To the design office,

We install shopfronts and curtain walling, and hire equipment to other glaziers. Lifting large panes by hand or from a crane is slow and hurts people. We want a battery-powered, walk-behind glazing robot that grips panes by vacuum and is worked by one person. We expect to take 60 a year, and need a price near €60,000, so please aim to build it for under €35,000.

Measured from the front of the machine to the pane, it must hold 1,000 kg at 0.9 m, 600 kg at 1.55 m and 300 kg at 2.5 m. The middle of an upright pane must reach 3.8 m above the floor. Panes start at 1.1 m square. They arrive upright or lying flat on trestles, and some go overhead. The operator must be able to turn a pane a quarter turn either way, then correct it by 150 mm in height and 60 mm sideways without driving. Along a façade walkway, panes to 300 kg must travel turned to the machine's side.

Without a pane, the machine must pass an opening 1.4 m wide and 2.0 m high, and weigh no more than 2,400 kg for our trailers and site slabs. It should walk at 5 km/h empty, and climb and hold a 12 % ramp with 1,000 kg.

It works outdoors in rain and dust, and indoors, so no exhaust. We need about 15 panes a shift, with overnight charging from a 110 V, 16 A site socket (IEC 60309).

People stand near the glass. No single fault in the vacuum may drop a pane, the crew must hear of a leak in time, and a stop button must halt all driven movement without letting go of the pane.

Regards,
Purchasing, glazing and hire

## Design

**What the pane does to the machine**

The machine tips about its front axle, 230 mm behind the bumper face. The three rated loads give 1,000 × 1.13 = 1,130 kg·m, 600 × 1.78 = 1,068 kg·m and 300 × 2.73 = 819 kg·m. The first sizes the lift. Balance is tightest with the last, since the boom's own weight is then farthest out. The first also loads the boom hardest, since a raised boom can be fully out at 0.9 m.

1. **Counterweight, not front outriggers.** Outriggers would stand where the wall is. Twenty-one 15 mm plates weigh 22 kg each, so they load by hand. With their end plates, a solid tail block and two bay weights they give about 1,210 kg·m, more than the heaviest pane takes. Plain cut plate also serves the cost aim.

2. **Twin front wheels and swing-out legs.** Single wheels would make the machine 890 mm wide, twins 1,220 mm. The opening allows twins, and a pane at 3.8 m needs the base. The legs put a roller about 950 mm from the centre line, 13 mm off the floor, to catch a sideways lean.

3. **A bought electric transaxle.** Hydraulic wheel motors would run the pump whenever the machine moves. Climbing 12 % with a pane takes 3,120 × 9.81 × 0.12 = 3.7 kN plus rolling drag; the peak 1,080 N·m on tyres of 209 mm radius gives 5.2 kN. The brake holds 46 × 30 / 0.209 = 6.6 kN.

4. **Rear steering through ±90°.** The machine turns about a point between its front wheels. A pair of tapered roller bearings carries the spindle. A servo gives 140 N·m, 220 peak, to assist the tiller.

**Reaching 2.5 m out from a short machine**

5. **A three-part telescopic boom.** A mast cannot reach out. A two-part boom needs 1,900 mm of stroke plus some 435 mm of overlap, so sections of 2.3 m. With strokes of 860 and 1,040 mm the outer section is 1,340 mm long.

6. **Six-sided sections of 450 HB plate, 8, 6 and 6 mm thick.** Slanted faces centre each section on polyamide pads. The pads bend the walls locally to an estimated 400 MPa, too much for S355. Each section is two folded halves with inside bends of three thicknesses.

7. **One lift cylinder, 90 mm bore.** At 250 bar it pushes 159 kN. Its lever is shortest, 182 mm, with the boom at 60°: 28.9 kN·m against about 26 needed. Each 60 mm stage cylinder pushes 51 kN at 180 bar; a pane and head of some 1,300 kg need 11 kN at 60°, plus pad friction.

**Turning the pane from floor to ceiling**

8. **Tilt through rockers and links.** A cylinder straight onto the cradle loses its lever well before 135° of travel. The linkage gives −95° to +40° on the boom. With boom at 60° and pane upright, 70.7 kN × 153 mm = 10.8 kN·m, against 7.5 needed.

9. **Small movements close to the pane.**
   - Side shift, 75 mm on two 40 mm bars: the pane loads each bar with about 28 kN, so friction is some 8.5 kN; the cylinder pulls 15.8 kN.
   - Fine lift, 200 mm: about 14 kN with friction; the cylinder pushes 22.6 kN.
   - Rotation, 180°, by a bought hydraulic rotator with its own bearings: 2,520 N·m turns 1,000 kg held 255 mm off centre.
   - Side swing, 90°, by hand on two pins, locked by a 16 mm plunger. A switch and a lock sensor limit a swung head to 300 kg and to 55° below the boom.

**Holding glass**

10. **Four 410 mm cups on diagonal arms.** Each slider pins at 580, 488 or 396 mm from the centre; the last fits panes of 970 mm.

11. **Two vacuum circuits, each on diagonally opposite cups.** Each has its own pump, check valve, tank, gauge and fused supply. A siren with its own cell sounds below 60 % vacuum, without the control board. The grip valves are detented and stay put without current.

**Power, hoses and stopping**

12. **24 V drives.** Two 150 Ah batteries feed the drive and a 2.5 kW hydraulic pack. Stop buttons open the contactor and drop the brake by wire; the vacuum stays on.

13. **Hoses follow in two energy chains, one on each side.** A single sleeved arch crosses the moving head. One valve block on the nose serves all driven head movements, so only two oil hoses run out to it.

**How the pieces are made**

At 60 a year, tooling must stay small:

- Chassis, tower, cradle and head: laser-cut S355, tabbed or jigged, welded, powder-coated. No castings.
- Boom halves: laser-cut, folded, preheated and welded through at the ridges.
- Counterweights: cut from S235 plate.
- Pins and bars: turned or ground 42CrMo4, chromed where they slide or run in lined bushes.
- Cup arms, rails, legs: sawn stock.
- Hood: vacuum-formed ABS, which needs draft and even curves but only one simple mould. Side covers: folded sheet.
- Cup seals: NBR moulded onto turned aluminium discs.
- Bought: transaxle, wheels, cylinders, rotator, power pack, valves, pumps, batteries, charger, sensors.

**Building and servicing**

1. Weld and coat the chassis; press in the pivot bushes.
2. Set the steering head on the bench and bolt it in from below. Add column, servo, axle, wheels and legs.
3. Pin the lift cylinder; fit power pack, batteries, equipment tray, tanks and electrics.
4. Nest the boom from the smallest section outward, shimming each pad; add the stage cylinders.
5. Pin the boom and the lift cylinder, then load the ballast.
6. Fit side shift and tilt cylinder. Build post and carriage on the bench, shim them into the cradle, and hang it.
7. Add arms and cups, hoses and cables, then covers. Fill, bleed and test at 125 % load.

For a battery change the equipment tray lifts out whole, off two nuts, its couplings and plugs. Grease nipples serve the bronze bushes of boom, side shift, tilt and fine lift.

**Check against the brief**

- Load at distance: lifting power met with four cups, the tilt being kept out of the poses given below; with eight, the boom lift at 60° needs about 28 of its 28.9 kN·m before pin friction, so a larger cylinder must be worked out. Tipping margins are estimated at 1.50, 1.33 and 1.32 with four cups; to be tested. Boom and head strength isn't shown and must be calculated.
- Reach 2.5 m: met, 2,675 mm with the boom level.
- Height 3.8 m: met, about 4,250 mm with fine lift up.
- Panes from 1.1 m: met, 970 mm. Quarter turns: met. Flat and overhead panes: met by tilt plus boom lift; the cups come down to about 350 mm with the boom 0.9 m out. With the boom in, the hood is in their way.
- Fine corrections: met, 200 and 75 mm.
- Pane at the side, 300 kg: met, within the tilt limit, and with the pane carried above the tyres (418 mm) or ahead of them.
- Opening: met, 1,230 mm wide over the cups and about 1,780 mm high with the boom down.
- Mass 2,400 kg: the specification carries a nominal 1,850 kg, but with these counterweights I estimate 2,120 kg, or about 2,280 with the added cups and some 60 kg more ballast; to be weighed.
- 5 km/h: met, 6. Ramp: the brake holds it, but climbing takes peak torque, which the supply gives for 20 s: 5 m at 0.25 m/s. The buyer must say how long the ramps are; longer ones need a stronger motor.
- Rain and dust: to be tested, after the hood's open slot round the lift cylinder is closed with a gaiter. Fifteen panes a shift: not shown; 150 Ah leaves at most 10 Ah for each, under 4.6 minutes of pumping at 130 A, so the use per pane must be worked out, then tested. Overnight charging: to be tested; a flat 150 Ah battery takes 10 hours at 15 A plus the final stage.
- Vacuum fault: **missed at full load.** One circuit at 60 % vacuum and friction 0.5 holds 2 × 7.26 × 0.5 = 7.3 kN, an upright pane of 740 kg. All four cups hold 1.48 times 1,000 kg, short of the factor of two I would want. Before release the cup frame must take four more such cups, two to each circuit and removable for small panes and narrow openings: one circuit then holds 4 × 7.26 × 0.5 = 14.5 kN, or 1,480 kg. For use without them a label on the back of each cup's stem plate gives 500 kg as the limit, which one circuit of two cups holds 1.48 times. These sums take the pane at its centre; off it, the grip must be worked out. The added cups, at some 100 kg, cut the tipping margins to about 1.40, 1.17 and 0.99 (1.32 × 819 − 100 × 2.7 = 811 kg·m, against 819): they must come off for 300 kg at 2.5 m, and 600 kg needs more ballast to pass at 125 %. Friction on wet glass must be tested before the upright rating is released.
- Leak warning and stop buttons: met by wiring; to be tested.
- Build cost: not costed; the parts must be priced before release. Cut plate, sawn stock, the formed hood and bought drives serve it.

Other weak spots:

- With the boom fully up and the head tilted fully down, 1,000 kg would need about 76 kN from the tilt cylinder. That is above its rated 71 kN and just under the 78.5 kN relief. So with the boom above 25° the control board stops the tilt 70° below the boom, and with the head further down it stops the boom at 25°. These angles allow 100 kg for the added cups and their arms, and a pane's centre 255 mm above the rotator's axis with fine lift up. At 70° the load is then at most 8.7 kN·m on a lever of 132 mm, or 66 kN; at 95° with the boom at 25° it is 5.7 kN·m on 85 mm, or 67 kN. Both are within a tenth of the rated 71 kN, so the angles must be set again once those cups are drawn. An upright pane needs no more than 60°, and a flat one has the boom at 5° or lower.
- Hard braking can lift the rear wheels with a pane on, so travel is held to 0.25 m/s, and to 0.05 m/s with the cups above 2.2 m.

The model still has only four cups: the four added ones are not yet in it. Their arms, their hoses and their room beside the boom with the head swung have still to be worked out.

design.py (build123d, millimetres) builds the pieces and their assembly, and ends with product, the parts list, where each made piece names the folder of its shop programs. Its other words: bodies: what moves as one, the first standing still; joins: how the copies of a body hold; joints: a tree, each at 0 in the pose drawn; stops: copies that meet at the end of a range; loops: pins that close a linkage; couples: gears, screws, belts and cables; rolls: how it runs on the floor; springs: their two ends; cables: drawn only; order: each copy with the way it comes from, and how far; show: about six seconds of the product at work; along: threaded on before the wire is fixed; yearly: how many are made in a year; spec: the ratings, loads, sizes and flows of such a product; drives: what moves each axis; tools: tool points with their payload. Part 1 of 6:

FILE: design.py
"""Walk-behind glazing robot for panes to 1,000 kg: twin drive wheels, three-part telescopic boom, four vacuum cups."""

import functools
import math

from build123d import *


# Chassis: x forward from the front axle, y to the left, z up from the floor
WHEELBASE, TAIL, NOSE = 1342, -1772, 215
HALF, SILL_T = 260, 12  # thickness of the chassis plates
BAY = HALF - SILL_T
KNEE_Z, ROOF_Z, ROOF_HALF = 615, 790, 168
REAR_WALL, REAR_WALL_T = -1427, 25
FRONT_WALL, FRONT_WALL_T = -965, 20
BAY_START, HOOD_BAY = REAR_WALL + REAR_WALL_T, FRONT_WALL + FRONT_WALL_T
BAND = (-983, -925)
TAIL_Z, TAIL_T, SHELF_Z, SILL_Z = 295, 100, 400, 168
FLOOR_Z, FLOOR_T, FLOOR_END = 225, 10, -245
STEER_DECK_Z, DECK_T, DECK_HALF = 300, 20, 125
DECK_TOP = ROOF_Z + DECK_T
BUMPER_T, BUMPER_HALF, BUMPER_Z, TOW_Y = 15, 280, (125, 262), 200
BALLAST_T, BALLAST_COUNT = 15, 21
BALLAST_END_T, BALLAST_BACK_T, BALLAST_BARS, BAR_L, NUT_POCKET = 20, 10, [(-130, 600), (130, 600)], 370, 44
WEIGHT_T, WEIGHT_Y, WEIGHT_STEP = 100, 66, (28, 510)
WALL_PORTS = [(-165, 620), (165, 620)]
LOW_PORTS = [(-150, 350), (150, 350)]
DECK_PORT, HOSE_PORT = (-1235, 0), (-892, -85)
GUIDE_SCREWS = [(-968, -140), (-940, -140)]
PLUG_AT = (-955, 372)

# Tower
PIVOT, TOWER_Y, TOWER_T = (-1010, 1270), 95, 20
TOWER_LEAN, TOWER_HEEL = 26, -1308
METER_SCREWS = [(-1000, 885), (-1000, 925)]
CORDS, CORD_GRIP_AT, SMALL_FEET = [(-5, 9), (7, 6)], (-1110, -30), [(-20, 0), (20, 0)]  # charging lead and pendant cord in their grip
DECK_CABLES = [6, 7, 8, 7, 9, 6, 5]  # round the deck grommet and in its middle
DECK_HOLES = [*((10.5 * math.cos(k * math.pi / 3), 10.5 * math.sin(k * math.pi / 3)) for k in range(6)), (0, 0)]
PENDANT_AT, PENDANT_LEAN, HOLDER_SCREWS = (-1275, 0, 890), 52, [(110, -32), (180, -32)]
SIREN_FEET = [(u - HOLDER_SCREWS[0][0], 0) for u, _ in HOLDER_SCREWS]  # on the left cheek

# Covers. Hood rows: x, height of the crease, half width and height of the crown
HOOD_ROWS = [(-945, 622, 166, 791), (-775, 621, 161, 777), (-605, 610, 155, 747), (-435, 586, 149, 704),
             (-265, 542, 144, 648), (-95, 468, 141, 572), (75, 366, 140, 468), (245, 236, 140, 330)]
HOOD_WALL, HOOD_HALF, HOOD_DRAFT, HOOD_FOOT, HOOD_SKIRT, HOOD_BLEND = 3, 280, 3, 265, 250, 14
HOOD_HEM = [(BAND[1], 335), (-180, HOOD_FOOT)]
HOOD_NOSE, HOOD_NOSE_LEAN = 236, 22
CHANNEL_START, CHANNEL_HALF, CHANNEL_DEPTH = -545, 52, 20
HOOD_SLOT, HOOD_NOTCH = (-645, 62), (-862, 112)
HOOD_SCREWS, HOOD_SPACER, HOOD_SHOULDER = [(-870, 356), (-240, 356)], 12, 20
PANEL_AT, PANEL_LEAN, PANEL_SIZE, PANEL_PLAY = (-805, -192, 696), 16, (180, 116), 0.1
GAUGES, ISOLATOR = [(-52, 25), (-52, -29)], (35, -8)
COVER_T, COVER_Z, COVER_GAP = 2, 325, 2
COVER_LAP, COVER_SEAL, SEAL_TAPE = 20, 3, 4.5
COVER_SCREWS = [(x, z) for x in (-1380, -997) for z in (365, 580)]

# Wheels: 16 x 6-8 in front on five M16 at 140, 250 x 100 behind
TYRE_D, TYRE_W, TREAD_PITCHES, TREAD_DEPTH = 418, 152, 18, 9
AXLE_Z = TYRE_D / 2
RIM_D, RIM_LIP, RIM_W, DISC_T = 203, 256, 128, 10
INNER_WHEEL, TWIN_STEP = 369, 165
HUB_FACE = INNER_WHEEL + 5
WHEEL_CIRCLE, SPIGOT, SPIGOT_PLAY, FLANGE_T = 140, 94, 0.2, 20
SEAT_Z, SEAT_Y, SEAT_SCREWS = 254, 208, [(x, y) for x in (-50, 50) for y in (-20, 16)]
MOTOR_AT, MOTOR_Y, MOTOR_L, BRAKE_D, BRAKE_L, RELEASE_ANGLE = (-150, 310), -55, 235, 150, 55, -70
CASTOR_D, CASTOR_W, CASTOR_Y = 250, 100, 110
CASTOR_SPACER = CASTOR_W - 38

# Steering, heights from the floor
HOUSING_Z, BEARINGS_Z, SPINDLE_Z, COLUMN_Z = (252, 400), (261, 371), (106, 506), (460, 935)
BEARING_W, LIP_SEALS, LIP_SEAL_W, NIPPLE_Z, NIPPLE_ANGLE = 20, (48, 55), 8, 330, 30
HOUSING_PILOT, HOUSING_FLANGE, HOUSING_SCREWS = 112, (168, 15), [(x, y) for x in (-60, 60) for y in (-35, 35)]
GEAR_MODULE, GEAR_TEETH, PINION_TEETH, GEAR_Z = 2.5, 42, 22, (408, 440)
SERVO_X = GEAR_MODULE * (GEAR_TEETH + PINION_TEETH) / 2
BACKLASH, KEY_Z, RELIEF = 0.2, (405, 433), (438, 4.15, 32.7)
SERVO_Z, SERVO_PILOT, SERVO_SHAFT, SERVO_PLATE_T, CROSS_BOLT_Z = 463, 50, 25, 15, 485
PEDESTAL_X, PEDESTAL, STEER_STOP, STEER_STOP_D = 150, (50, 100), (-36, 0), 16
SERVO_FEET, SERVO_DOWELS = ([(PEDESTAL_X, -y), (PEDESTAL_X, y)] for y in (17, 39))
TILLER_AT, TILLER_RISE, TILLER_T, TILLER_ARM_T, TILLER_STOP = (-322, 904), 48, 15, 8, 30
SPRING_EYE, SPRING_POST, SPRING_L, HORN_R = (-12, 44), (-50, 922), 261, 12
TILLER_BOLT_L, TILLER_SHANK = 90, 52  # ISO 4014 M16: both bushes run on its plain shank
TORQUE_Z = 830  # of the steering sensor on the column
GRIP_AT, GRIP_LEAN, GRIP_SCREWS = (-265, 0, 72), 14, [(-15, 0), (-45, 0)]

# Support legs
LEG_AT, LEG_CANT, LEG_LUG, LEG_LUG_T = (-365, 335, 205), 14, 40, 12
LEG_LOCK, LEG_STOPS = 46, [(-35, -50), (-35, 50)]
LEG_D, LEG_HUB, THIGH, SHIN, THIGH_RISE, LEG_KINK = 60, (60, 70), 155, 451, 15, 19
ROLLER_D, ROLLER_W, ROLLER_CONE = 76, 28, 18
SHIN_WALL, STUB_COLLAR, STUB_L = 10, 3, 21
FLOOR_RIBS, FLOOR_RIB_T, DOUBLER, DOUBLER_X = (-405, -310), 15, (80, 130, 8), -318  # behind the leg lugs

# Boom: x along it from its pivot. Sections 0, 1, 2 are the outer, middle and inner one, drawn closed
BOOM_ANGLE, BOOM_RANGE, STAGE_OUT = 8, (-13, 60), 50
STROKES, RAM_DEAD, RAM_NECK, RAM_STUD = (860, 1040), 140, 40, 48  # share of each stage in the 1,900
BOOM_Z, BOOM_HALF, BOOM_FLAT = 210, 70, 96
BOOM_T, BOOM_BEND = (8, 6, 6), (24, 18, 18)
PAD_T, PAD_PLAY, PAD_SIZE, PAD_SHIFT, PAD_INSET = 6, 0.5, (124, 30), (11, 20), 64
# Each pad lies on a shim, chosen from 0.5 to 2 to suit the welded sections, and is greased at the mouth
SHIM_T, PEG_D, PEG_GRIP, PEGS, PLUG_L = 1, 18, 3, [(-20, 0), (20, 0)], 12
NEST = [sum(BOOM_T[:k]) + k * (SHIM_T + PAD_T + PAD_PLAY) for k in range(3)]
SECTIONS, TAIL_SLANT = [(-515, 825), (-500, 990), (-485, 1140)], 100
COLLAR_T, COLLAR_RIM, COLLAR_GAP, COLLARS = 25, 12, 0.8, [800, 965, 1030]
RAMS, RAM_BORE, RAM_D, RAM_BLOCK = [(-50, 130), (44, 150)], 60, 70, 67
EAR_Y, EAR_T, EAR_TOP, RIBS = 115, 15, 192, (-50, 90)
LIFT_EYE, LUG_T, LIFT_FOOT, FOOT_LUG_Y = (432, 28), 12, (-850, 420), 41
LIFT_CLOSED, LIFT_STROKE, FOOT_ACCESS = 820, 420, 56
EYE_D, EYE_BUSH_L, EYE_NIPPLES, ROD_EYE_W = (76, 70), 60, (150, 0), 2 * BOOM_HALF - 2  # foot and rod eye
LIFT_BORE, LIFT_D = 90, 102
WIRE_SCREWS, BOOM_SENSOR = [(175, 215), (275, 215)], (225, 72)
BEACON_AT, CHAIN_ARM_SCREWS, CHAIN_ARM_T = -1020, (-1075, -1100), 4
STAGE_VALVE_AT, STAGE_VALVE_FEET, EAR_CLAMPS = (340, 190), [(-52, 0), (52, 0)], [(42, -22), (-35, 160), (55, 160)]
CLAMP_H, CLAMP_COVER = 28, (140, 36, 3)
# Energy chains, right and left: width, and where the fixed end, the middle of the bend and the moving end lie with the boom closed
CHAINS = [(58, 215, -275, -110), (98, 700, -260, -160)]
CHAIN_H, CHAIN_END, CHAIN_SIDE, CHAIN_SCREWS, CHAIN_TOP = 30, 60, 10, (15, 45), 385
SHORT_TRAY, SHORT_TRAY_T, SHORT_TRAY_AT = (480, 66, 55), 3, (-165, EAR_TOP + 8)
# Hose trays on the left side, the lower one on the outer section, the upper one on the inner
TROUGH, TROUGH_T, TROUGHS_AT = (1000, 104, 40), 2, [(-240, 120), (-160, 320)]
TROUGH_IN, HANGERS, HANGER_Z, TRAY_ARM = EAR_Y + EAR_T / 2, (-120, 640), 30, (130, 6)
TROUGH_Y = TROUGH_IN + TROUGH[1] / 2

# Head: from the tilt pivot
HEAD_AT, SHIFT = (1340, 265), 75
SHIFT_BARS, SHIFT_RAM = [(-195, 105), (-100, -170)], (-130, -30)  # shift cylinder
NOSE_T, NOSE_SLOPE, CHEEK_IN, CHEEK_T = 15, [(-72, -10), (-150, 158)], 135, 15
NOSE_Y = BOOM_HALF - NEST[2] + NOSE_T / 2
CHEEK_Y, CHEEK_OUT = CHEEK_IN + CHEEK_T / 2, CHEEK_IN + CHEEK_T
ROCKER_AT, TRUNNION, CHEEK_TAIL, HORN_SCREW = (-250, 78), (-675, 312), (-626, 226), (-510, 215)
ROCKER, LINK, LINK_T, BRACE_AT = 323, 387, 15, (78, 46)
TILT, TILT_RANGE, TILT_CLOSED, TILT_STROKE = 1, (-95, 40), 190, 550
TILT_BORE, TILT_ROD, TILT_D, KNEE_D = 70, 30, 80, 55
CRADLE_OUT, CRADLE_T, CRADLE_TIP, CRADLE_BAND, LINK_AT = 185, 15, (322, 370), 104, (78, 239)
CRADLE_IN, CRADLE_Y = CRADLE_OUT - CRADLE_T, CRADLE_OUT - CRADLE_T / 2
TAB, CROSS_T, CRADLE_SENSOR = (235, 325), 20, (275, 105)
# The head valve stands across both nose plates, that far up their slope; each of its sections has a pair of G1/4 ports
SELECTOR_AT, SELECTOR_SIZE, SELECTOR_GRIP, PORT_PITCH, ADAPTER = 110, (164, 84, 60), 48, 42, (19, 14)
SELECTOR_FEET = [(-NOSE_Y, 0), (NOSE_Y, 0)]
SELECTOR_PORTS = {name: (k - 1.5) * PORT_PITCH for k, name in enumerate(("tilt", "rotation", "fine lift", "feed"))}
VACUUM_CLAMP_AT, VACUUM_PITCH = (-205, 22), 24

# Head post, carriage and cup frame
POST_X, SWING, SWING_STEP, RAIL_Y, RAIL_CLAMP_Z = 300, 67.5, 22.5, 148, -239
LOCK_R, LOCK_ANGLE, LOCK_PIN, SWING_STOP_R, SWING_SWITCH = 105, -112.5, 16, 62, (POST_X, -146)
# The post stands on shim rings, 1 to 15 in all to suit the two weldments, which leave it 1 of end play
POST_SHIM, SWING_SPIGOT, SWING_JOURNAL = 8, 24, 32
POST_HALF, POST_T, GUIDES, FINE_RAM = 333.5, 20, [(5, -102), (5, 102)], (-52, 0)
FINE_LOW, FINE_STROKE, CARRIAGE_Z, CARRIAGE_X, CARRIAGE_T = -154, 200, (-140, 260), 35, 15
GUARD_BOW, GUARD_ANGLE, GUARD_FLAT, GUARD_BEND = 55, 45, 80, 30
BAR_SHIM = 2
BRIDGE_SCREWS = [(FINE_RAM[0], y) for y in (-24, 24)]
ROTATION = 11
ROTATOR_D, ROTATOR_BORE, ROTATOR_FLANGE, ROTATOR_CIRCLE, OUTPUT_CIRCLE, OUTPUT_SPIGOT = 165, 144, 226, 196, 110, 60
ROTATOR_PORTS, FINE_PORTS, CLOSE_PITCH, UNION_PORTS = (125, 112), (23, -48, 215), 32, [(-18, 0), (18, 0)]
LOOP_D, LOOP_CLAMP_AT, LOOP_LEAN, LOOP_CLAMP_SIZE, LOOP_SCREWS = 40, (-85, 166), 45, (30, 71, 58), [(0, -26), (0, 26)]
LOOP_BRACKET_T, LOOP_BRACKET_Y, HOSE_WINDOW = 8, 106, (120, 48, 132)
ARM_X, ARM_SIZE, ARM_SPAN, ARM_BOLTS, HUB_T = 270, 50, (66, 650), (90, 160), (12, 8)
ARM_STOP, ARM_STEP, ARM_PIN, ARM_PIN_X, ARM_PIN_HOLE = 640, 92, 12, -70, 12.25
CUP_D, CUP_R, CUP_X, CUP_PORT = 410, 580, 375, (-100, 75)
STEMS, STEM_PLATE = [(x, y) for x in (-28, 28) for y in (-78, 78)], (100, 205)
STEM_GUIDE, ARM_SLEEVE, KNOB_STUD, LIP_SQUEEZE = (25, 2, 80), (20, 3), 25, 3
CUP_FACING, CUP_RIBS, RIB_W, RIB_GAPS = 4, range(20, 150, 30), 8, 6
SLIDER, SLIDER_SPAN, STEM_PLATE_T, CUP_BOSS, CUP_DISC, KNOB_X = 60, (-105, 50), 10, 60, (85, 97), -80
STEM_L = CUP_BOSS + SLIDER / 2 + STEM_PLATE_T
LOAD_LABEL, LOAD_LABEL_Y = (88, 44, 0.5), 36  # on the back of the stem plate, between plug and stems
FINE_CLOSED = CARRIAGE_Z[1] - 25 + FINE_LOW + POST_HALF
ROTATOR_L = ARM_X - ARM_SIZE / 2 - HUB_T[0] - CARRIAGE_X - CARRIAGE_T
PANE, PANE_SHIFT, PANE_TURN, GLASS_T, PANE_GAP = (3440, 2100), (-255, 15), -3, 6, 16

# Cut edges that a hand meets are broken before coating: by this chamfer on large pieces, in the tumbler on small ones
EDGE_BREAK = 0.3

# Pins and bushes
# A pressed bush closes by 0.05, and two bars side by side stray by 0.1: the play allows for both
PLAY, SLIDE_PLAY, SLIP, PRESS, LIGHT_PRESS, RING_FIT = 0.1, 0.24, 0.06, 0.06, 0.04, 0.02
FLANGE, END_PLAY, BUSH_WALL, SEAT_DEPTH, CAP_T, PIN_TAP = 2, 0.5, 3, 42, 7, 8
BAR_D, SLEEVE_D = 40, 60
DRY_WALL, DRY_L = 2, 14  # of the self-lubricating bushes
LINK_SEAT, TRUNNION_SEAT = 30 + 2 * DRY_WALL, 40 + 2 * DRY_WALL
KNEE_SEAT, KNEE_EYE_W = KNEE_D + 5, 50  # of the bush in the tilt rod's eye
KNEE_SPACER = (KNEE_D + 10, 4.5)
# A retaining ring DIN 471 on each trunnion, over shim rings, keeps the cheeks' arms from spreading when the tilt cylinder pushes
RING_T, RING_GROOVE, RING_LAND = 1.75, (37.5, 1.85), 4
# Rocker and link pins are pressed into welded bosses. Shim rings, 0 to 3 under each cap of the linkage, set the end play
BOSS_D, BOSS_SPIGOT, BOSS_DRILL, PIN_SHIM = 54, 44, 44.25, 2
BOSS_L = CRADLE_IN - FLANGE - END_PLAY - CHEEK_IN
# Each main pin has a cap on the right, and on the left a welded flag whose fork holds it from turning
FLAG_T, FLAG_PEG, FLAG_REACH = 10, 16, 50
PIVOT_PIN = 2 * EAR_Y + EAR_T + 1
FOOT_PIN = 2 * FOOT_LUG_Y + 21
LIFT_PIN = 2 * (BOOM_HALF + LUG_T) + 1
TILT_PIN = 2 * CRADLE_OUT + 1
LINK_OUT = CRADLE_OUT + END_PLAY + FLANGE + LINK_T
GUIDE_TUBE = 2 * (CHEEK_IN - FLANGE) - SHIFT
TILT_TUBE = 2 * (CRADLE_IN - FLANGE - END_PLAY)
PIVOT_TUBE = 2 * TOWER_Y + TOWER_T
RING_Y = CHEEK_IN + PIN_SHIM + END_PLAY

# Under the covers: a place, and the screw holes about it
BATTERY, BATTERY_AT = (485, 172, 240), (-637, 158)
STRIP, STRIP_X = (300, 50, 5), -590
TRAY_Z, TRAY_T, TRAY_RODS, TRAY_ROD_L = FLOOR_Z + BATTERY[2] + STRIP[2], 8, [(-690, 0), (-430, 0)], 280
PACK_X, PACK_SCREWS = -315, [(-40, 0), (40, 0)]
BANK_AT, BANK_FEET, BANK_PORTS = (-590, 130), [(-140, 0), (140, 0)], {"lift": -90, "head": -30, "stage": 30, "pump": 90}
PUMPS_AT, PUMP_FEET = [(-510, -185), (-510, -95)], [(-90, 0), (90, 0)]
BLOCKS_AT, BLOCK_FEET = [(-715, -185), (-715, -95)], [(-45, 0), (45, 0)]
TANKS, TANK_Z, TANK_D, TANK_END_T, TANK_SCREWS = (-295, -183), 455, 100, 8, [(-20, -105), (20, -105)]
TANK_SHIM = 1.6
CHARGER_AT, CHARGER_FEET = (-1168, -165), [(-118, 0), (118, 0)]
LEVEL_AT, SENSOR_FEET = (-1200, 160), [(-30, 0), (30, 0)]
RACK_T, RACK_SCREWS = 8, [(-85, 590), (85, 590), (0, 425)]
DRIVERS_AT, DRIVER_FEET = [(-145, 480), (145, 480)], [(-80, 0), (80, 0)]
SWITCHGEAR_AT, SWITCH_FEET = [(0, 475), (0, 575), (0, 534)], [(-42, 0), (42, 0)]
FUSES = {name: 13 * (k - 2) for k, name in enumerate(("charger", "steering", "board", "vacuum 1", "vacuum 2"))}
EARTH_AT, EARTH_WASHER_T, EARTH_LUG_T = (-1250, -75), 0.7, 0.8
BOARD_AT, BOARD, BOARD_T, STANDOFF = (0, 690), (200, 130), 1.6, 12
BOARD_HOLES = [(x, y) for x in (-94, 0, 94) for y in (-42, 42)]
SOCKETS = {"supply": (0, -56), "brake": (-84, -56), "drives": (-63, -56), "valves": (-33, -56), "contactor": (22, -56), "vacuum 1": (47, -56), "vacuum 2": (75, -56),
           "pressure": (-88, 56), "sensors": (-69, 56), "tower": (-45, 56), "tiller": (-18, 56), "pendant": (9, 56), "boom": (33, 56), "head": (66, 56)}

# Standard sizes: clearance hole, head of ISO 4762, key, across flats, heights of hexagon head and nut
CLEAR = {4: 4.5, 5: 5.5, 6: 6.6, 8: 9, 10: 11, 12: 13.5, 16: 17.5}
HEAD_D = {4: 7, 5: 8.5, 6: 10, 8: 13, 10: 16, 12: 18, 16: 24}
KEY = {4: 3, 5: 4, 6: 5, 8: 6, 10: 8, 12: 10, 16: 14}
SMALL_KEY = {5: 3, 6: 4, 8: 5, 10: 6, 12: 8}
FLATS = {10: 16, 12: 18, 16: 24}
HEX_HEAD, NUT = {10: 6.4, 12: 7.5, 16: 10}, {10: 8.4, 16: 14.8}
G_QUARTER = (13.16, 1.337)

UP, DOWN, LEFT, RIGHT, FORE, AFT = (0, 0, 1), (0, 0, -1), (0, 1, 0), (0, -1, 0), (1, 0, 0), (-1, 0, 0)
SIDES, HANDS = (-1, 1), ((1, "right"), (2, "left"))
ARC, CUT = "arc", Mode.SUBTRACT


def polar(radius, angle, about=(0, 0)):
    return about[0] + radius * math.cos(math.radians(angle)), about[1] + radius * math.sin(math.radians(angle))


def bearing_of(a, b):
    return math.degrees(math.atan2(b[1] - a[1], b[0] - a[0]))


def tan(angle):
    return math.tan(math.radians(angle))


def bolt_circle(d, count, start=0):
    return [polar(d / 2, start + 360 * k / count) for k in range(count)]


def contour(*corners):
    """A face through corners (u, v). (u, v, radius) rounds the corner; (u, v, ARC) bows a side through that point."""
    points, runs, edges = [Vector(*c[:2]) for c in corners], [], []
    for k, (corner, p) in enumerate(zip(corners, points)):
        if len(corner) == 3 and corner[2] != ARC:
            a, b = (points[k - 1] - p).normalized(), (points[(k + 1) % len(points)] - p).normalized()
            half, r = math.radians(a.get_angle(b)) / 2, corner[2]
            runs.append([p + a * (r / math.tan(half)), p + (a + b).normalized() * (r / math.sin(half) - r), p + b * (r / math.tan(half))])
        else:
            runs.append([p])
    for k, run in enumerate(runs):
        after = (k + 1) % len(runs)
        if len(run) == 3:
            edges.append(Edge.make_three_point_arc(*run))
        if ARC in corners[k]:
            edges.append(Edge.make_three_point_arc(runs[k - 1][-1], run[0], runs[after][0]))
        elif ARC not in corners[after] and (run[-1] - runs[after][0]).length > 1e-6:
            edges.append(Edge.make_line(run[-1], runs[after][0]))
    return Face(Wire(edges))


def mirrored(*corners):
    """The corners of one half, and those of its mirror image in u."""
    return [*corners, *((-c[0], *c[1:]) for c in corners[::-1] if c[0])]


def turned(*corners):
    """The half section of a round piece through corners (diameter, z); (diameter, z, c) chamfers the corner."""
    points, out = [Vector(c[0] / 2, c[1]) for c in corners], []
    for k, (corner, p) in enumerate(zip(corners, points)):
        near = (points[k - 1], points[(k + 1) % len(points)])
        out += [p + (q - p).normalized() * corner[2] for q in near] if len(corner) == 3 else [p]
    return contour(*((p.X, p.Y) for p in out))


def folded(thickness, radius, *corners):
    """The section of a bent sheet: one face runs through the corners, and the metal lies to its left."""
    points = [Vector(*c) for c in corners]
    normals = [Vector(a.Y - b.Y, b.X - a.X).normalized() for a, b in zip(points, points[1:])]
    near, far = [], []
    for p, a, b in zip(points, normals[:1] + normals, normals + normals[-1:]):
        q, turn = p + (a + b) * (thickness / (1 + a.dot(b))), a.cross(b).Z
        near.append((p.X, p.Y, radius + thickness * (turn > 0)) if abs(turn) > 1e-6 else (p.X, p.Y))
        far.append((q.X, q.Y, radius + thickness * (turn < 0)) if abs(turn) > 1e-6 else (q.X, q.Y))
    return contour(*near, *far[::-1])


def side_plane(thickness):
    """For a plate that is drawn in x and z, and lies evenly about y = 0."""
    return Plane.XZ.offset(-thickness / 2)


def discs(d, *points, mode=Mode.ADD):
    with Locations(*points):
        Circle(d / 2, mode=mode)


def holes(d, *points):
    discs(d, *points, mode=CUT)


def rod(d, start, end, mode=Mode.ADD):
    way = Vector(end) - Vector(start)
    add(Solid.make_cylinder(d / 2, way.length, Plane(start, z_dir=way)), mode=mode)


def post(d, z0, z1, *points, mode=Mode.ADD):
    for x, y in points or [(0, 0)]:
        rod(d, (x, y, z0), (x, y, z1), mode)


def block(xs, ys, zs, radius=0, mode=Mode.ADD):
    box = Solid.make_box(xs[1] - xs[0], ys[1] - ys[0], zs[1] - zs[0], Plane((xs[0], ys[0], zs[0])))
    add(box.fillet(radius, box.edges()) if radius else box, mode=mode)


def hexagon(flats, z0, z1, mode=Mode.ADD):
    add(Solid.extrude(Pos(0, 0, z0) * contour(*bolt_circle(flats / math.cos(math.pi / 6), 6)), (0, 0, z1 - z0)), mode=mode)


def spin(*corners, mode=Mode.ADD):
    """Revolves a half section about z."""
    revolve(Plane.XZ * turned(*corners), Axis.Z, mode=mode)


def countersinks(d, plane, depth, *points, sunk=0):
    with Locations(*(plane.location * Pos(*p) for p in points)):
        CounterSinkHole(CLEAR[d] / 2, 1.12 * d + sunk, depth, 90)


def foot(feet, width, screw=6, thickness=4):
    """The mounting flange of a bought unit."""
    block((feet[0][0] - 8, feet[-1][0] + 8), (-width / 2, width / 2), (0, thickness))
    post(CLEAR[screw], 0, thickness, *feet, mode=CUT)


# Chassis

def make_sill():
    post_top = KNEE_Z - 6
    with BuildPart() as part:
        with BuildSketch(side_plane(SILL_T)):
            add(contour((TAIL, TAIL_Z), (-1042, 228, 100), (-900, SILL_Z, 100), (-38, SILL_Z), (-38, AXLE_Z), (0, AXLE_Z + 38, ARC), (38, AXLE_Z),
                        (38, SILL_Z), (NOSE, SILL_Z), (NOSE, 240), (100, 325, 100), (-100, 375, 200), (-740, 433, 100), (-810, 480, 60), (BAND[1], 480, 20), (BAND[1], post_top), (-1015, post_top),
                        (-1015, SHELF_Z, 80), (-1360, SHELF_Z, 20), (-1360, post_top), (BAY_START, post_top), (BAY_START, SHELF_Z), (TAIL, SHELF_Z)))
            holes(6, *COVER_SCREWS, *HOOD_SCREWS, PLUG_AT)
            holes(FOOT_ACCESS, LIFT_FOOT)  # lets the drill reach the foot lugs of the welded chassis
            holes(CLEAR[8], *((x + u, TANK_Z + v) for x in TANKS for u, v in TANK_SCREWS))
        extrude(amount=SILL_T)
    return part.part


def make_rear_bulkhead():
    with BuildPart() as part:
        with BuildSketch(Plane.YZ):
            add(contour(*mirrored((BAY, STEER_DECK_Z), (BAY, SHELF_Z), (HALF, SHELF_Z), (HALF, KNEE_Z, 10), (ROOF_HALF, ROOF_Z, 10))))
            holes(16, *BALLAST_BARS)
        extrude(amount=REAR_WALL_T)
    return part.part


def make_front_bulkhead():
    inset = polar(SILL_T, bearing_of((HALF, KNEE_Z), (ROOF_HALF, ROOF_Z)) + 90)
    slope = (HALF - ROOF_HALF) / (ROOF_Z - KNEE_Z)
    with BuildPart() as part:
        with BuildSketch(Plane.YZ):
            add(contour(*mirrored((BAY, FLOOR_Z - 20), (BAY, KNEE_Z + inset[1] + (SILL_T + inset[0]) / slope), (ROOF_HALF + inset[0] + inset[1] * slope, ROOF_Z))))
            with Locations(*WALL_PORTS, *LOW_PORTS):
                RectangleRounded(90, 64, 25, mode=CUT)
            holes(8, *RACK_SCREWS)
        extrude(amount=FRONT_WALL_T)
    return part.part


def make_plate(length, width, thickness):
    """A plain plate from x = 0 on, about y = 0."""
    with BuildPart() as part:
        with BuildSketch():
            Rectangle(length, width, align=(Align.MIN, Align.CENTER))
        extrude(amount=thickness)
    return part.part


def make_shoulder_strap():
    return make_plate(197, BAND[1] - BAND[0], SILL_T)


def make_tail_block():
    return make_plate(REAR_WALL - TAIL, 2 * BAY, TAIL_T)  # solid, as a counterweight


def make_bay_weight():
    with BuildPart() as part:
        with BuildSketch(Plane.YZ.offset(-WEIGHT_T / 2)):
            low, top, (y, z) = STEER_DECK_Z, ROOF_Z - 15, WEIGHT_STEP
            add(contour((WEIGHT_Y, low, 10), (BAY - 4, low, 10), (BAY - 4, KNEE_Z, 20), (ROOF_HALF - 8, top, 10), (y, top, 10), (y, z, 10), (WEIGHT_Y, z, 20)))
        extrude(amount=WEIGHT_T)
    return part.part


def make_tower_web():
    return make_plate(355, 2 * TOWER_Y - TOWER_T, 10)


def make_battery_stop():
    return make_plate(24, BATTERY[1] - 30, 8)


def make_floor_rib():
    """Under the floor from sill to sill, in line with the lower leg lugs."""
    return make_plate(FLOOR_Z - FLOOR_T - SILL_Z, 2 * BAY, FLOOR_RIB_T)


def make_sill_doubler():
    """Stands on the floor and backs the sill where the upper leg lug pushes."""
    return make_plate(*DOUBLER)


def make_floor():
    with BuildPart() as part:
        with BuildSketch():
            add(contour((HOOD_BAY, -BAY), (FLOOR_END, -BAY), (FLOOR_END, BAY), (HOOD_BAY, BAY)))
            holes(10, *TRAY_RODS)
            holes(CLEAR[10], *((PACK_X + x, y) for x, y in PACK_SCREWS))
        extrude(amount=FLOOR_T)
    return part.part


def make_steering_deck():
    with BuildPart() as part:
        with BuildSketch():
            add(contour((REAR_WALL, -BAY), (FRONT_WALL, -BAY), (FRONT_WALL, BAY), (REAR_WALL, BAY)))
            holes(6, EARTH_AT, *((CHARGER_AT[0] + x, CHARGER_AT[1]) for x, _ in CHARGER_FEET), *((LEVEL_AT[0] + x, LEVEL_AT[1]) for x, _ in SENSOR_FEET))
            for d, points in ((HOUSING_PILOT, [(0, 0)]), (10, HOUSING_SCREWS), (CLEAR[12], SERVO_FEET), (8, SERVO_DOWELS)):
                holes(d, *((x - WHEELBASE, y) for x, y in points))
        extrude(amount=DECK_T)
    return part.part


def make_tower_deck():
    with BuildPart() as part:
        with BuildSketch():
            edge = [(REAR_WALL + 12, DECK_HALF, 20), (BAND[0], DECK_HALF), (BAND[0], ROOF_HALF - 4, 6), (BAND[1], ROOF_HALF - 4, 6)]
            add(contour(*edge, *((x, -y, *r) for x, y, *r in edge[::-1])))
            holes(46, (-WHEELBASE, 0))
            holes(40, DECK_PORT)
            holes(6, *GUIDE_SCREWS, *((CORD_GRIP_AT[0], CORD_GRIP_AT[1] + u) for u, _ in SMALL_FEET))
        extrude(amount=DECK_T)
    return part.part


def make_tower_cheek():
    crown, heel = 65, (TOWER_HEEL, DECK_TOP)
    with BuildPart() as part:
        with BuildSketch(side_plane(TOWER_T)):
            add(contour(heel, (PIVOT[0] + crown, DECK_TOP), polar(crown, 0, PIVOT), (*polar(crown, 90, PIVOT), ARC), polar(crown, 180 - TOWER_LEAN, PIVOT)))
            add(contour((-1195, 832, 30), (-1020, 832, 15), (-1028, 1110, 14), (-1062, 1110, 14)), mode=CUT)
            holes(70.2, PIVOT)
            holes(6, *METER_SCREWS, *(polar(v, PENDANT_LEAN + 90, polar(u, PENDANT_LEAN, PENDANT_AT[::2])) for u, v in HOLDER_SCREWS))
        extrude(amount=TOWER_T)
    return part.part


def make_bumper():
    with BuildPart() as part:
        with BuildSketch(Plane.YZ):
            add(contour(*mirrored((BUMPER_HALF, BUMPER_Z[0], 20), (BUMPER_HALF, BUMPER_Z[1], 20))))
        extrude(amount=BUMPER_T)
    return part.part


def make_eye():
    with BuildPart() as part:
        with BuildSketch(side_plane(12)):
            add(contour((0, -32), (50, -24, 24), (50, 24, 24), (0, 32)))
            holes(26, (25, 0))
        extrude(amount=12)
    return part.part


def make_axle_seat():
    with BuildPart() as part:
        with BuildSketch():
            Rectangle(136, 2 * (BAY - SEAT_Y))
            holes(12, *SEAT_SCREWS)
        extrude(amount=20)
    return part.part


def make_foot_lug():
    with BuildPart() as part:
        with BuildSketch(side_plane(20)):
            add(contour((HOOD_BAY, FLOOR_Z), (-760, FLOOR_Z), (-800, 465, 50), (HOOD_BAY, 520)))
            holes(40, LIFT_FOOT)
        extrude(amount=20)
    return part.part


def make_ballast_plate(thickness=BALLAST_T, hole=CLEAR[16]):
    with BuildPart() as part:
        with BuildSketch(Plane.YZ):
            add(contour(*mirrored((HALF, SHELF_Z, 5), (HALF, KNEE_Z, 10), (ROOF_HALF, ROOF_Z, 10))))
            holes(hole, *BALLAST_BARS)
        extrude(amount=thickness)
    return part.part


def make_ballast_backing():
    return make_ballast_plate(BALLAST_BACK_T)


def make_ballast_end():
    return make_ballast_plate(BALLAST_END_T, NUT_POCKET)


def make_hose_guide():
    with BuildPart() as part:
        with BuildSketch():
            add(contour((-982, -160, 5), (-850, -160, 15), (-850, -51, 15), (-932, -51, 10), (-932, -120, 5), (-982, -120, 5)))
            holes(54, HOSE_PORT)
            holes(CLEAR[6], *GUIDE_SCREWS)
        extrude(amount=4)
    return part.part


# Covers

def hood_side(z):
    return HOOD_HALF - (z - HOOD_FOOT) * tan(HOOD_DRAFT)


def hood_sections(corners_of, radii, inset):
    """A section at each row, its faces moved inward by inset, square to the skin."""
    sections = []
    for k, row in enumerate(HOOD_ROWS):
        before, after = HOOD_ROWS[max(k - 1, 0)], HOOD_ROWS[min(k + 1, len(HOOD_ROWS) - 1)]
        points = corners_of(row)
        drifts = [(b - a) / (after[0] - before[0]) for a, b in zip(corners_of(before), corners_of(after))]
        normals = [Vector(a.Y - b.Y, b.X - a.X).normalized() for a, b in zip(points, points[1:])]
        corners = []
        for p, drift, a, b, radius in zip(points[1:], drifts[1:], normals, normals[1:], radii):
            da, db, middle = (inset * math.hypot(1, n.dot(drift)) for n in (a, b, (a + b).normalized()))
            q = p + Vector(da * b.Y - db * a.Y, db * a.X - da * b.X) / a.cross(b).Z
            corners.append((q.X, q.Y, radius - math.copysign(middle, a.cross(b).Z)))
        start = points[0] + Vector(*corners[0][:2]) - points[1]
        sections.append(Plane.YZ.offset(row[0]) * contour(*mirrored((start.X, start.Y), *corners)))
    return sections


def panel_plane():
    return Plane(Pos(PANEL_AT) * Rot(90 - PANEL_LEAN, 0, 0))


def creases(shape):
    """The sharp edges of the hood's skin."""
    normals = lambda edge: [f.normal_at(edge @ 0.5) for f in shape.faces() if edge in f.edges()]
    return [e for e in shape.edges() if (e @ 0.5).Z > HOOD_FOOT and (e @ 0.5).X > HOOD_BAY + 1 and Vector.get_angle(*normals(e)) > 3]


@functools.cache
def hood_body(inset):
    """The hood as a solid: its outside, or with the wall as inset its inside."""
    skin = lambda r: [Vector(hood_side(190), 190), Vector(hood_side(r[1]), r[1]), Vector(r[2], r[3]), Vector(0, r[3])]
    channel = lambda r: [Vector(CHANNEL_HALF + 75, r[3] - CHANNEL_DEPTH + 50), Vector(CHANNEL_HALF, r[3] - CHANNEL_DEPTH), Vector(0, r[3] - CHANNEL_DEPTH)]
    with BuildPart() as groove:
        loft(hood_sections(channel, [10], inset))
        split(bisect_by=Plane((CHANNEL_START, 0, 735), z_dir=(tan(35), 0, 1)).offset(-inset))
        fillet(groove.faces().sort_by(Axis.X)[0].edges().sort_by(Axis.Z)[:-1], 8 + inset)
    with BuildPart() as recess:
        grow, (w, h) = inset * tan(18), PANEL_SIZE
        rims = [contour(*mirrored((w / 2 + 6 + g, -h / 2 - 6 - g, 10 + g), (w / 2 + 6 + g, h + g, 10 + g))) for g in (grow, grow + 60 / tan(36))]
        loft([panel_plane().offset(z - inset - PANEL_PLAY) * rim for z, rim in zip((0, 60), rims)], ruled=True)
        fillet(recess.faces().sort_by(Axis(PANEL_AT, panel_plane().z_dir))[0].edges(), 6 + inset)
    with BuildPart() as part:
        loft(hood_sections(skin, [25, 40], inset))
        split(bisect_by=Plane.XY.offset(HOOD_SKIRT))
        split(bisect_by=Plane((HOOD_NOSE, 0, HOOD_FOOT), z_dir=(-1, 0, -tan(HOOD_NOSE_LEAN))).offset(inset))
        add(groove.part, mode=CUT)
        add(recess.part, mode=CUT)
        fillet(creases(part.part), HOOD_BLEND - inset)
    return part.part


def hood_opening():
    """The corners of the slot for the lift cylinder and the hoses."""
    half = [(BAND[1] - 30, HOOD_NOTCH[1]), (*HOOD_NOTCH, 25), (HOOD_NOTCH[0], HOOD_SLOT[1], 15), (*HOOD_SLOT, 55)]
    return [*half, *((x, -y, *r) for x, y, *r in half[::-1])]


def make_hood():
    with BuildPart() as part:
        add(hood_body(0))
        block((BAND[1] + 2, 300), (-300, 300), (HOOD_FOOT, 900), mode=Mode.INTERSECT)
        add(hood_body(HOOD_WALL), mode=CUT)
        extrude(Plane.XZ * contour((BAND[1], HOOD_FOOT), *HOOD_HEM), 300, both=True, mode=CUT)
        extrude(Plane.XY.offset(ROOF_Z) * contour(*hood_opening()), 80, both=True, mode=CUT)
        for x, z in HOOD_SCREWS:
            rod(10, (x, -300, z), (x, 300, z), CUT)
        with BuildSketch(panel_plane()):
            discs(41, *GAUGES)
            discs(23, ISOLATOR)
        extrude(amount=8, both=True, mode=CUT)
    return part.part


def cover_corners():
    """The inside of a side cover, from where its top flange ends under the deck."""
    top = ROOF_Z - COVER_SEAL - COVER_T
    return (DECK_HALF - COVER_LAP, top), (ROOF_HALF + (ROOF_Z - top) * (HALF - ROOF_HALF) / (ROOF_Z - KNEE_Z), top), (HALF, KNEE_Z), (HALF, COVER_Z)


def make_side_cover(side):
    with BuildPart() as part:
        with BuildSketch(Plane.YZ.offset(BAY_START + COVER_GAP)):
            add(folded(COVER_T, 4, *cover_corners()))
        extrude(amount=BAND[0] - BAY_START - 2 * COVER_GAP)
        for x, z in COVER_SCREWS:
            rod(7, (x, HALF - 1, z), (x, HALF + 5, z), CUT)
        if side < 0:
            mirror(about=Plane.XZ, mode=Mode.REPLACE)
    return part.part


def make_cover_seal():
    """Along the top and down both shoulders of a side cover."""
    (y, z), shoulder, knee, _ = cover_corners()
    half = (BAND[0] - BAY_START) / 2
    with BuildPart() as part:
        with BuildSketch(Plane.YZ.offset(-half), Plane.YZ.offset(half - COVER_GAP)):
            add(folded(COVER_T, 4, (y, z), shoulder, knee))
        extrude(amount=COVER_GAP)
        block((-half, half), (y, y + 15), (z + COVER_T, z + COVER_T + SEAL_TAPE))
    return part.part


def make_gauge_panel():
    w, h = PANEL_SIZE[0] / 2, PANEL_SIZE[1] / 2
    with BuildPart() as part:
        with BuildSketch():
            add(contour((-w, -h, 6), (w, -h, 6), (w, h - 22, 6), (-w, h, 6)))
            holes(41, *GAUGES)
            holes(22.5, ISOLATOR)
        extrude(amount=3)
    return part.part


def make_pendant_holder():
    wall = -TOWER_Y - TOWER_T / 2
    with BuildPart() as part:
        with BuildSketch(Plane.YZ.offset(4)):
            add(folded(2, 2, (wall, -50), (wall, 0), (wall - 138, 0), (wall - 138, 28)))
        extrude(amount=196)
        with BuildSketch(Plane.XZ.offset(-wall + 85)):
            add(folded(2, 2, (4, 0), (-4, 0), (-4, 36)))
        extrude(amount=40)
        for x, z in HOLDER_SCREWS:
            rod(CLEAR[6], (x, wall, z), (x, wall - 3, z), CUT)
    return part.part


# Wheels and steering

def make_spacer_flange(outer):
    with BuildPart() as part:
        with BuildSketch():
            Circle(90)
            holes(SPIGOT, (0, 0))
            holes(HEAD_D[16] + 1 if outer else CLEAR[16], *bolt_circle(WHEEL_CIRCLE, 5))
            if outer:
                holes(16, *bolt_circle(WHEEL_CIRCLE, 5, 36))
        extrude(amount=FLANGE_T)
    return part.part


def make_tube(d, wall, length):
    with BuildPart() as part:
        with BuildSketch():
            Circle(d / 2)
            Circle(d / 2 - wall, mode=CUT)
        extrude(amount=length)
    return part.part


def make_spacer_tube():
    """Its ends centre both flanges, and the outer one stands proud as the outer wheel's spigot. Both welds lie between the flanges."""
    between, pilot = TWIN_STEP - DISC_T - 2 * FLANGE_T, SPIGOT - SPIGOT_PLAY
    end = between + FLANGE_T + DISC_T
    with BuildPart() as part:
        spin((80, -5), (pilot, -5, 1), (pilot, 0), (100, 0), (100, between), (pilot, between), (pilot, end, 2), (80, end))
    return part.part


def make_steering_housing():
    """Holds two tapered roller bearings 30208 behind lip seals; built up on the bench, it goes into the deck from below."""
    (z0, z1), seat, (flange, t) = HOUSING_Z, 80 - RING_FIT, HOUSING_FLANGE
    low, high, face = BEARINGS_Z[0] + BEARING_W, BEARINGS_Z[1], STEER_DECK_Z - DECK_T
    with BuildPart() as part:
        spin((seat, z0, 1), (100, z0, 1), (100, face - t), (flange, face - t, 1), (flange, face, 1), (HOUSING_PILOT - PLAY, face), (HOUSING_PILOT - PLAY, STEER_DECK_Z, 2),
             (100, STEER_DECK_Z), (100, z1, 1), (seat, z1, 1), (seat, high), (70, high), (70, low), (seat, low))
        countersinks(10, Plane((0, 0, face - t), FORE, DOWN), t, *HOUSING_SCREWS)
        rod(6, (0, 0, NIPPLE_Z), (*polar(55, NIPPLE_ANGLE), NIPPLE_Z), CUT)
    return part.part


def make_spindle():
    (z0, z1), (neck, width, root), seat = SPINDLE_Z, RELIEF, BEARINGS_Z[0]
    with BuildPart() as part:
        spin((0, z0), (50, z0, 1), (50, HOUSING_Z[0] - 4), (LIP_SEALS[0], HOUSING_Z[0] - 2), (LIP_SEALS[0], seat, 0.5),
             (40 + RING_FIT, seat), (40 + RING_FIT, seat + BEARING_W), (40 - SLIP, seat + BEARING_W + 2),
             (40 - SLIP, neck, 0.5), (root, neck), (root, neck + width), (35, neck + width), (35, COLUMN_Z[0], 1), (29.7, COLUMN_Z[0]), (29.7, z1, 1), (0, z1))
        with BuildSketch(Plane.YZ.offset(15)):
            with Locations((0, sum(KEY_Z) / 2)):
                SlotOverall(KEY_Z[1] - KEY_Z[0], 12, rotation=90)
        extrude(amount=6, mode=CUT)
        rod(10, (-20, 0, CROSS_BOLT_Z), (20, 0, CROSS_BOLT_Z), CUT)
    return part.part


def make_rear_axle():
    shoulder, end = CASTOR_Y - CASTOR_W / 2 + 2, CASTOR_Y + CASTOR_W / 2 - 2 - END_PLAY
    half = [(0, end - 22), (PIN_TAP, end - 22), (PIN_TAP, end, 0.5), (35 - RING_FIT, end, 1), (35 - RING_FIT, shoulder), (46, shoulder), (70, shoulder - 12)]
    with BuildPart() as part:
        spin(*half, *((d, -z, *c) for d, z, *c in half[::-1]))
        rod(50, (0, -40, 0), (0, 40, 0), CUT)
    return part.part


def make_bearing_spacer():
    """Between the inner rings of a rear wheel, which slip onto the axle and are clamped by its cap."""
    with BuildPart() as part:
        spin((35.5, 0, 0.5), (44, 0, 0.5), (44, CASTOR_SPACER, 0.5), (35.5, CASTOR_SPACER, 0.5))
    return part.part


def gear_outline(teeth):
    pitch = GEAR_MODULE * teeth / 2
    base, root, tip = pitch * math.cos(math.radians(20)), pitch - 1.25 * GEAR_MODULE, pitch + GEAR_MODULE
    involute = lambda r: math.degrees(math.sqrt((r / base) ** 2 - 1) - math.acos(base / r))
    half = lambda r: 90 / teeth - math.degrees(BACKLASH / 2 / pitch) + involute(pitch) - involute(max(r, base))
    flank = [(root,)] * (root < base) + [(max(root, base),), (pitch, ARC), (tip,)]
    return contour(*((*polar(r, 360 * k / teeth + way * half(r)), *arc) for k in range(teeth) for way in SIDES for r, *arc in flank[::-way]))


def make_gear_blank():
    with BuildPart() as part:
        tip, hub = GEAR_MODULE * (GEAR_TEETH + 2), BEARINGS_Z[1] + BEARING_W
        spin((40, hub, 0.5), (LIP_SEALS[1], hub, 1), (LIP_SEALS[1], GEAR_Z[0]), (tip, GEAR_Z[0]), (tip, GEAR_Z[1]), (40, GEAR_Z[1], 0.5))
    return part.part


def make_pinion_blank():
    with BuildPart() as part:
        tip, hub = GEAR_MODULE * (PINION_TEETH + 2), GEAR_Z[1] + 14
        spin((SERVO_SHAFT, GEAR_Z[0], 0.5), (tip, GEAR_Z[0]), (tip, GEAR_Z[1]), (45, GEAR_Z[1]), (45, hub, 0.5), (SERVO_SHAFT, hub, 0.5))
    return part.part


def make_steering_gear():
    with BuildPart() as part:
        add(make_gear_blank())
        extrude(gear_outline(GEAR_TEETH), 500, UP, mode=Mode.INTERSECT)
        block((0, 23.3), (-6, 6), (0, 500), mode=CUT)  # keyway DIN 6885
        post(STEER_STOP_D, *GEAR_Z, STEER_STOP, mode=CUT)
    return part.part

def make_steering_pinion():
    with BuildPart() as part:
        add(make_pinion_blank())
        extrude(gear_outline(PINION_TEETH), 500, UP, mode=Mode.INTERSECT)
        block((0, 15.8), (-4, 4), (0, 500), mode=CUT)  # keyway DIN 6885
        rod(5, (0, 0, GEAR_Z[1] + 4), (0, -25, GEAR_Z[1] + 4), CUT)
    return part.part


def make_servo_plate():
    """Its two horns reach round the column, and stop the gear's dowel at 90 degrees each way."""
    horn, end, half = STEER_STOP_D / 2, PEDESTAL_X + PEDESTAL[0] / 2, PEDESTAL[1] / 2
    with BuildPart() as part:
        with BuildSketch():
            add(contour((horn, -half), (end, -half), (end, half), (horn, half), (horn, 27), (28, 0, ARC), (horn, -27)))
            holes(SERVO_PILOT, (SERVO_X, 0))
            holes(CLEAR[6], *((SERVO_X + x, y) for x, y in bolt_circle(76, 4, 45)))
        extrude(amount=SERVO_PLATE_T)
    return part.part


def make_servo_pedestal():
    with BuildPart() as part:
        with BuildSketch():
            Rectangle(*PEDESTAL)
        extrude(amount=SERVO_Z - SERVO_PLATE_T - STEER_DECK_Z)
        for d, depth, points in ((12, 32, SERVO_FEET), (8, 22, SERVO_DOWELS)):
            post(d, 0, depth, *((0, y) for _, y in points), mode=CUT)
        with Locations(*((0, y, 22) for _, y in SERVO_DOWELS)):
            Cone(4, 0, 2.4, align=(Align.CENTER, Align.CENTER, Align.MIN), mode=CUT)
    return part.part


def make_steering_column():
    with BuildPart() as part:
        spin((30, COLUMN_Z[0]), (40, COLUMN_Z[0]), (40, COLUMN_Z[1]), (30, COLUMN_Z[1]))
        rod(10.2, (-25, 0, CROSS_BOLT_Z), (25, 0, CROSS_BOLT_Z), CUT)
    return part.part


def make_tiller_arm():
    x, z = TILLER_AT
    with BuildPart() as part:
        with BuildSketch(side_plane(TILLER_ARM_T)):
            add(contour((22, z - 31, 8), (22, z + 31, 8), (x, z + 31), (x - 38, z - 7, ARC), (x, z - 45), (x + 70, z - 45, 60), (x + 130, z - 31, 60)))
            holes(16.5, TILLER_AT)
            holes(16, polar(TILLER_STOP, -60, TILLER_AT), SPRING_POST)
        extrude(amount=TILLER_ARM_T)
    return part.part


def make_tiller():
    neck = lambda u, v, *r: (*polar(v, 90 - GRIP_LEAN, polar(u, -GRIP_LEAN, GRIP_AT[::2])), *r)
    with BuildPart() as part:
        with BuildSketch(side_plane(TILLER_T)):
            horn = [v + HORN_R for v in SPRING_EYE]
            add(contour((48, -48, 46), (48, 16, 8), (horn[0], 22, 4), (*horn, HORN_R), (-60, horn[1], 50), (-150, 28, 50), neck(0, 20, 30), neck(-60, 20, 4), neck(-60, -20, 4), neck(-6, -20, 10),
                        (-155, -20, 70), (-62, 8, 20), (-36, -48, 30)))
            add(arc_slot(TILLER_STOP, -60, TILLER_RISE - 60, 16), mode=CUT)
            holes(22, (0, 0))
            holes(10, SPRING_EYE)
            holes(CLEAR[8], *(neck(*p) for p in GRIP_SCREWS))
        extrude(amount=TILLER_T)
    return part.part


def arc_slot(radius, start, end, pin):
    """A curved slot, 1 wider than the pin, whose ends the pin meets at the two angles."""
    r, short = pin / 2 + 0.5, math.degrees(0.5 / radius)
    a, b = start + short, end - short
    return contour(polar(radius + r, a), (*polar(radius + r, (a + b) / 2), ARC), polar(radius + r, b), (*polar(r, b + 90, polar(radius, b)), ARC),
                   polar(radius - r, b), (*polar(radius - r, (a + b) / 2), ARC), polar(radius - r, a), (*polar(r, a - 90, polar(radius, a)), ARC))


def make_tiller_bush():
    with BuildPart() as part:
        spin((16.1, -12, 0.5), (32, -12, 0.5), (32, 0), (22 + LIGHT_PRESS, 0), (22 + LIGHT_PRESS, 7.2, 0.5), (16.1, 7.2, 0.5))
    return part.part


# Support legs

def make_leg_lug(upper):
    reach = (LEG_AT[1] - HALF) / math.cos(math.radians(LEG_CANT)) + (LEG_LUG if upper else -LEG_LUG - LEG_LUG_T) * tan(LEG_CANT)
    with BuildPart() as part:
        with BuildSketch(Plane.XY.offset(-LEG_LUG_T / 2)):
            add(contour((-55, reach), (-55, -66, 20), (70, -66, 55), (70, reach)) if upper else contour((-55, reach), (-36, -36, 32), (36, -36, 32), (70, reach)))
            holes(30.5, (0, 0))
            if upper:
                holes(20, (LEG_LOCK, 0))
                holes(10, *LEG_STOPS)
        extrude(amount=LEG_LUG_T)
    return part.part


def make_leg_hub():
    with BuildPart() as part:
        with BuildSketch(Plane.XY.offset(-LEG_LUG + 0.5)):
            Rectangle(*LEG_HUB)
            holes(30.25, (0, 0))
        extrude(amount=2 * LEG_LUG - 9.5)
    return part.part


def make_leg_quadrant():
    with BuildPart() as part:
        with BuildSketch(Plane.XY.offset(-4)):
            add(contour((-30, 30, 4), (-30, -60, 4), (60, -60, 60), (60, 30, 4)))
            holes(31, (0, 0))
            holes(12.5, (LEG_LOCK, 0), (0, -LEG_LOCK))
        extrude(amount=8)
    return part.part


def make_leg_tube(length, bore, first, last):
    """Along z, its ends mitred by those angles."""
    with BuildPart() as part:
        spin((bore, -20), (LEG_D, -20), (LEG_D, length + 20), (bore, length + 20))
        split(bisect_by=Plane((0, 0, 0), z_dir=(-tan(first), 0, 1)))
        split(bisect_by=Plane((0, 0, length), z_dir=(tan(last), 0, -1)))
    return part.part


def make_leg_thigh():
    """Solid, and mitred for a butt weld at each end: the leg bears the machine leaning on it with 10.5 kN."""
    return make_leg_tube(THIGH, 0, THIGH_RISE, LEG_KINK / 2)


def make_leg_shin():
    return make_leg_tube(SHIN, LEG_D - 2 * SHIN_WALL, -LEG_KINK / 2, 0)


def make_roller_stub():
    spigot = LEG_D - 2 * SHIN_WALL - 0.4
    with BuildPart() as part:
        spin((0, -50), (spigot, -50, 1.5), (spigot, -STUB_COLLAR), (LEG_D - 2, -STUB_COLLAR), (LEG_D - 2, 0), (30 - PLAY, 0), (30 - PLAY, STUB_L, 1),
             (PIN_TAP, STUB_L, 0.5), (PIN_TAP, STUB_L - 22), (0, STUB_L - 22))
    return part.part


def make_leg_roller():
    """With the leg swung out, its cone lies level with the floor."""
    hub, cone = STUB_L - END_PLAY, 18
    with BuildPart() as part:
        spin((30.2, 0, 1), (ROLLER_D, 0, 2), (ROLLER_D, ROLLER_W - cone), (ROLLER_D - 2 * cone * tan(ROLLER_CONE), ROLLER_W), (46, ROLLER_W), (46, hub), (30.2, hub))
    return part.part


# Boom

def hex_corners(section, inset=0.0):
    """Ridge and side corner (y, z) of a boom section's outside, or of what lies inset from it."""
    half, flat = BOOM_HALF - NEST[section] - inset, BOOM_FLAT - NEST[section] - inset
    return (0, flat / math.cos(math.pi / 6)), (half, (flat - half / 2) / math.cos(math.pi / 6))


def hex_outline(section, gap):
    ridge, corner = hex_corners(section, -gap)
    bend = BOOM_BEND[section] + BOOM_T[section] + gap
    return contour(*mirrored((*ridge, 3), (*corner, bend), (corner[0], -corner[1], bend), (0, -ridge[1], 3)))


def pad_places(section, rear, sides=SIDES):
    """Where the slide pads of a section are held: on the outside of its slanted faces, z outward."""
    start, end = SECTIONS[section]
    along = lambda lower: start + PAD_INSET + TAIL_SLANT * lower if rear else end - PAD_INSET
    return [Pos(along(lower), 0, 0) * Rot(-side * (150 if lower else 30), 0, 0) * Pos(0, side * PAD_SHIFT[section - rear] * (1 if lower else -1), BOOM_FLAT - NEST[section])
            for side in sides for lower in (0, 1)]


def web_half(section):
    """Half the height of what stays flat of a section's side."""
    return hex_corners(section, BOOM_T[section])[1][1] - BOOM_BEND[section] * tan(30) - 4
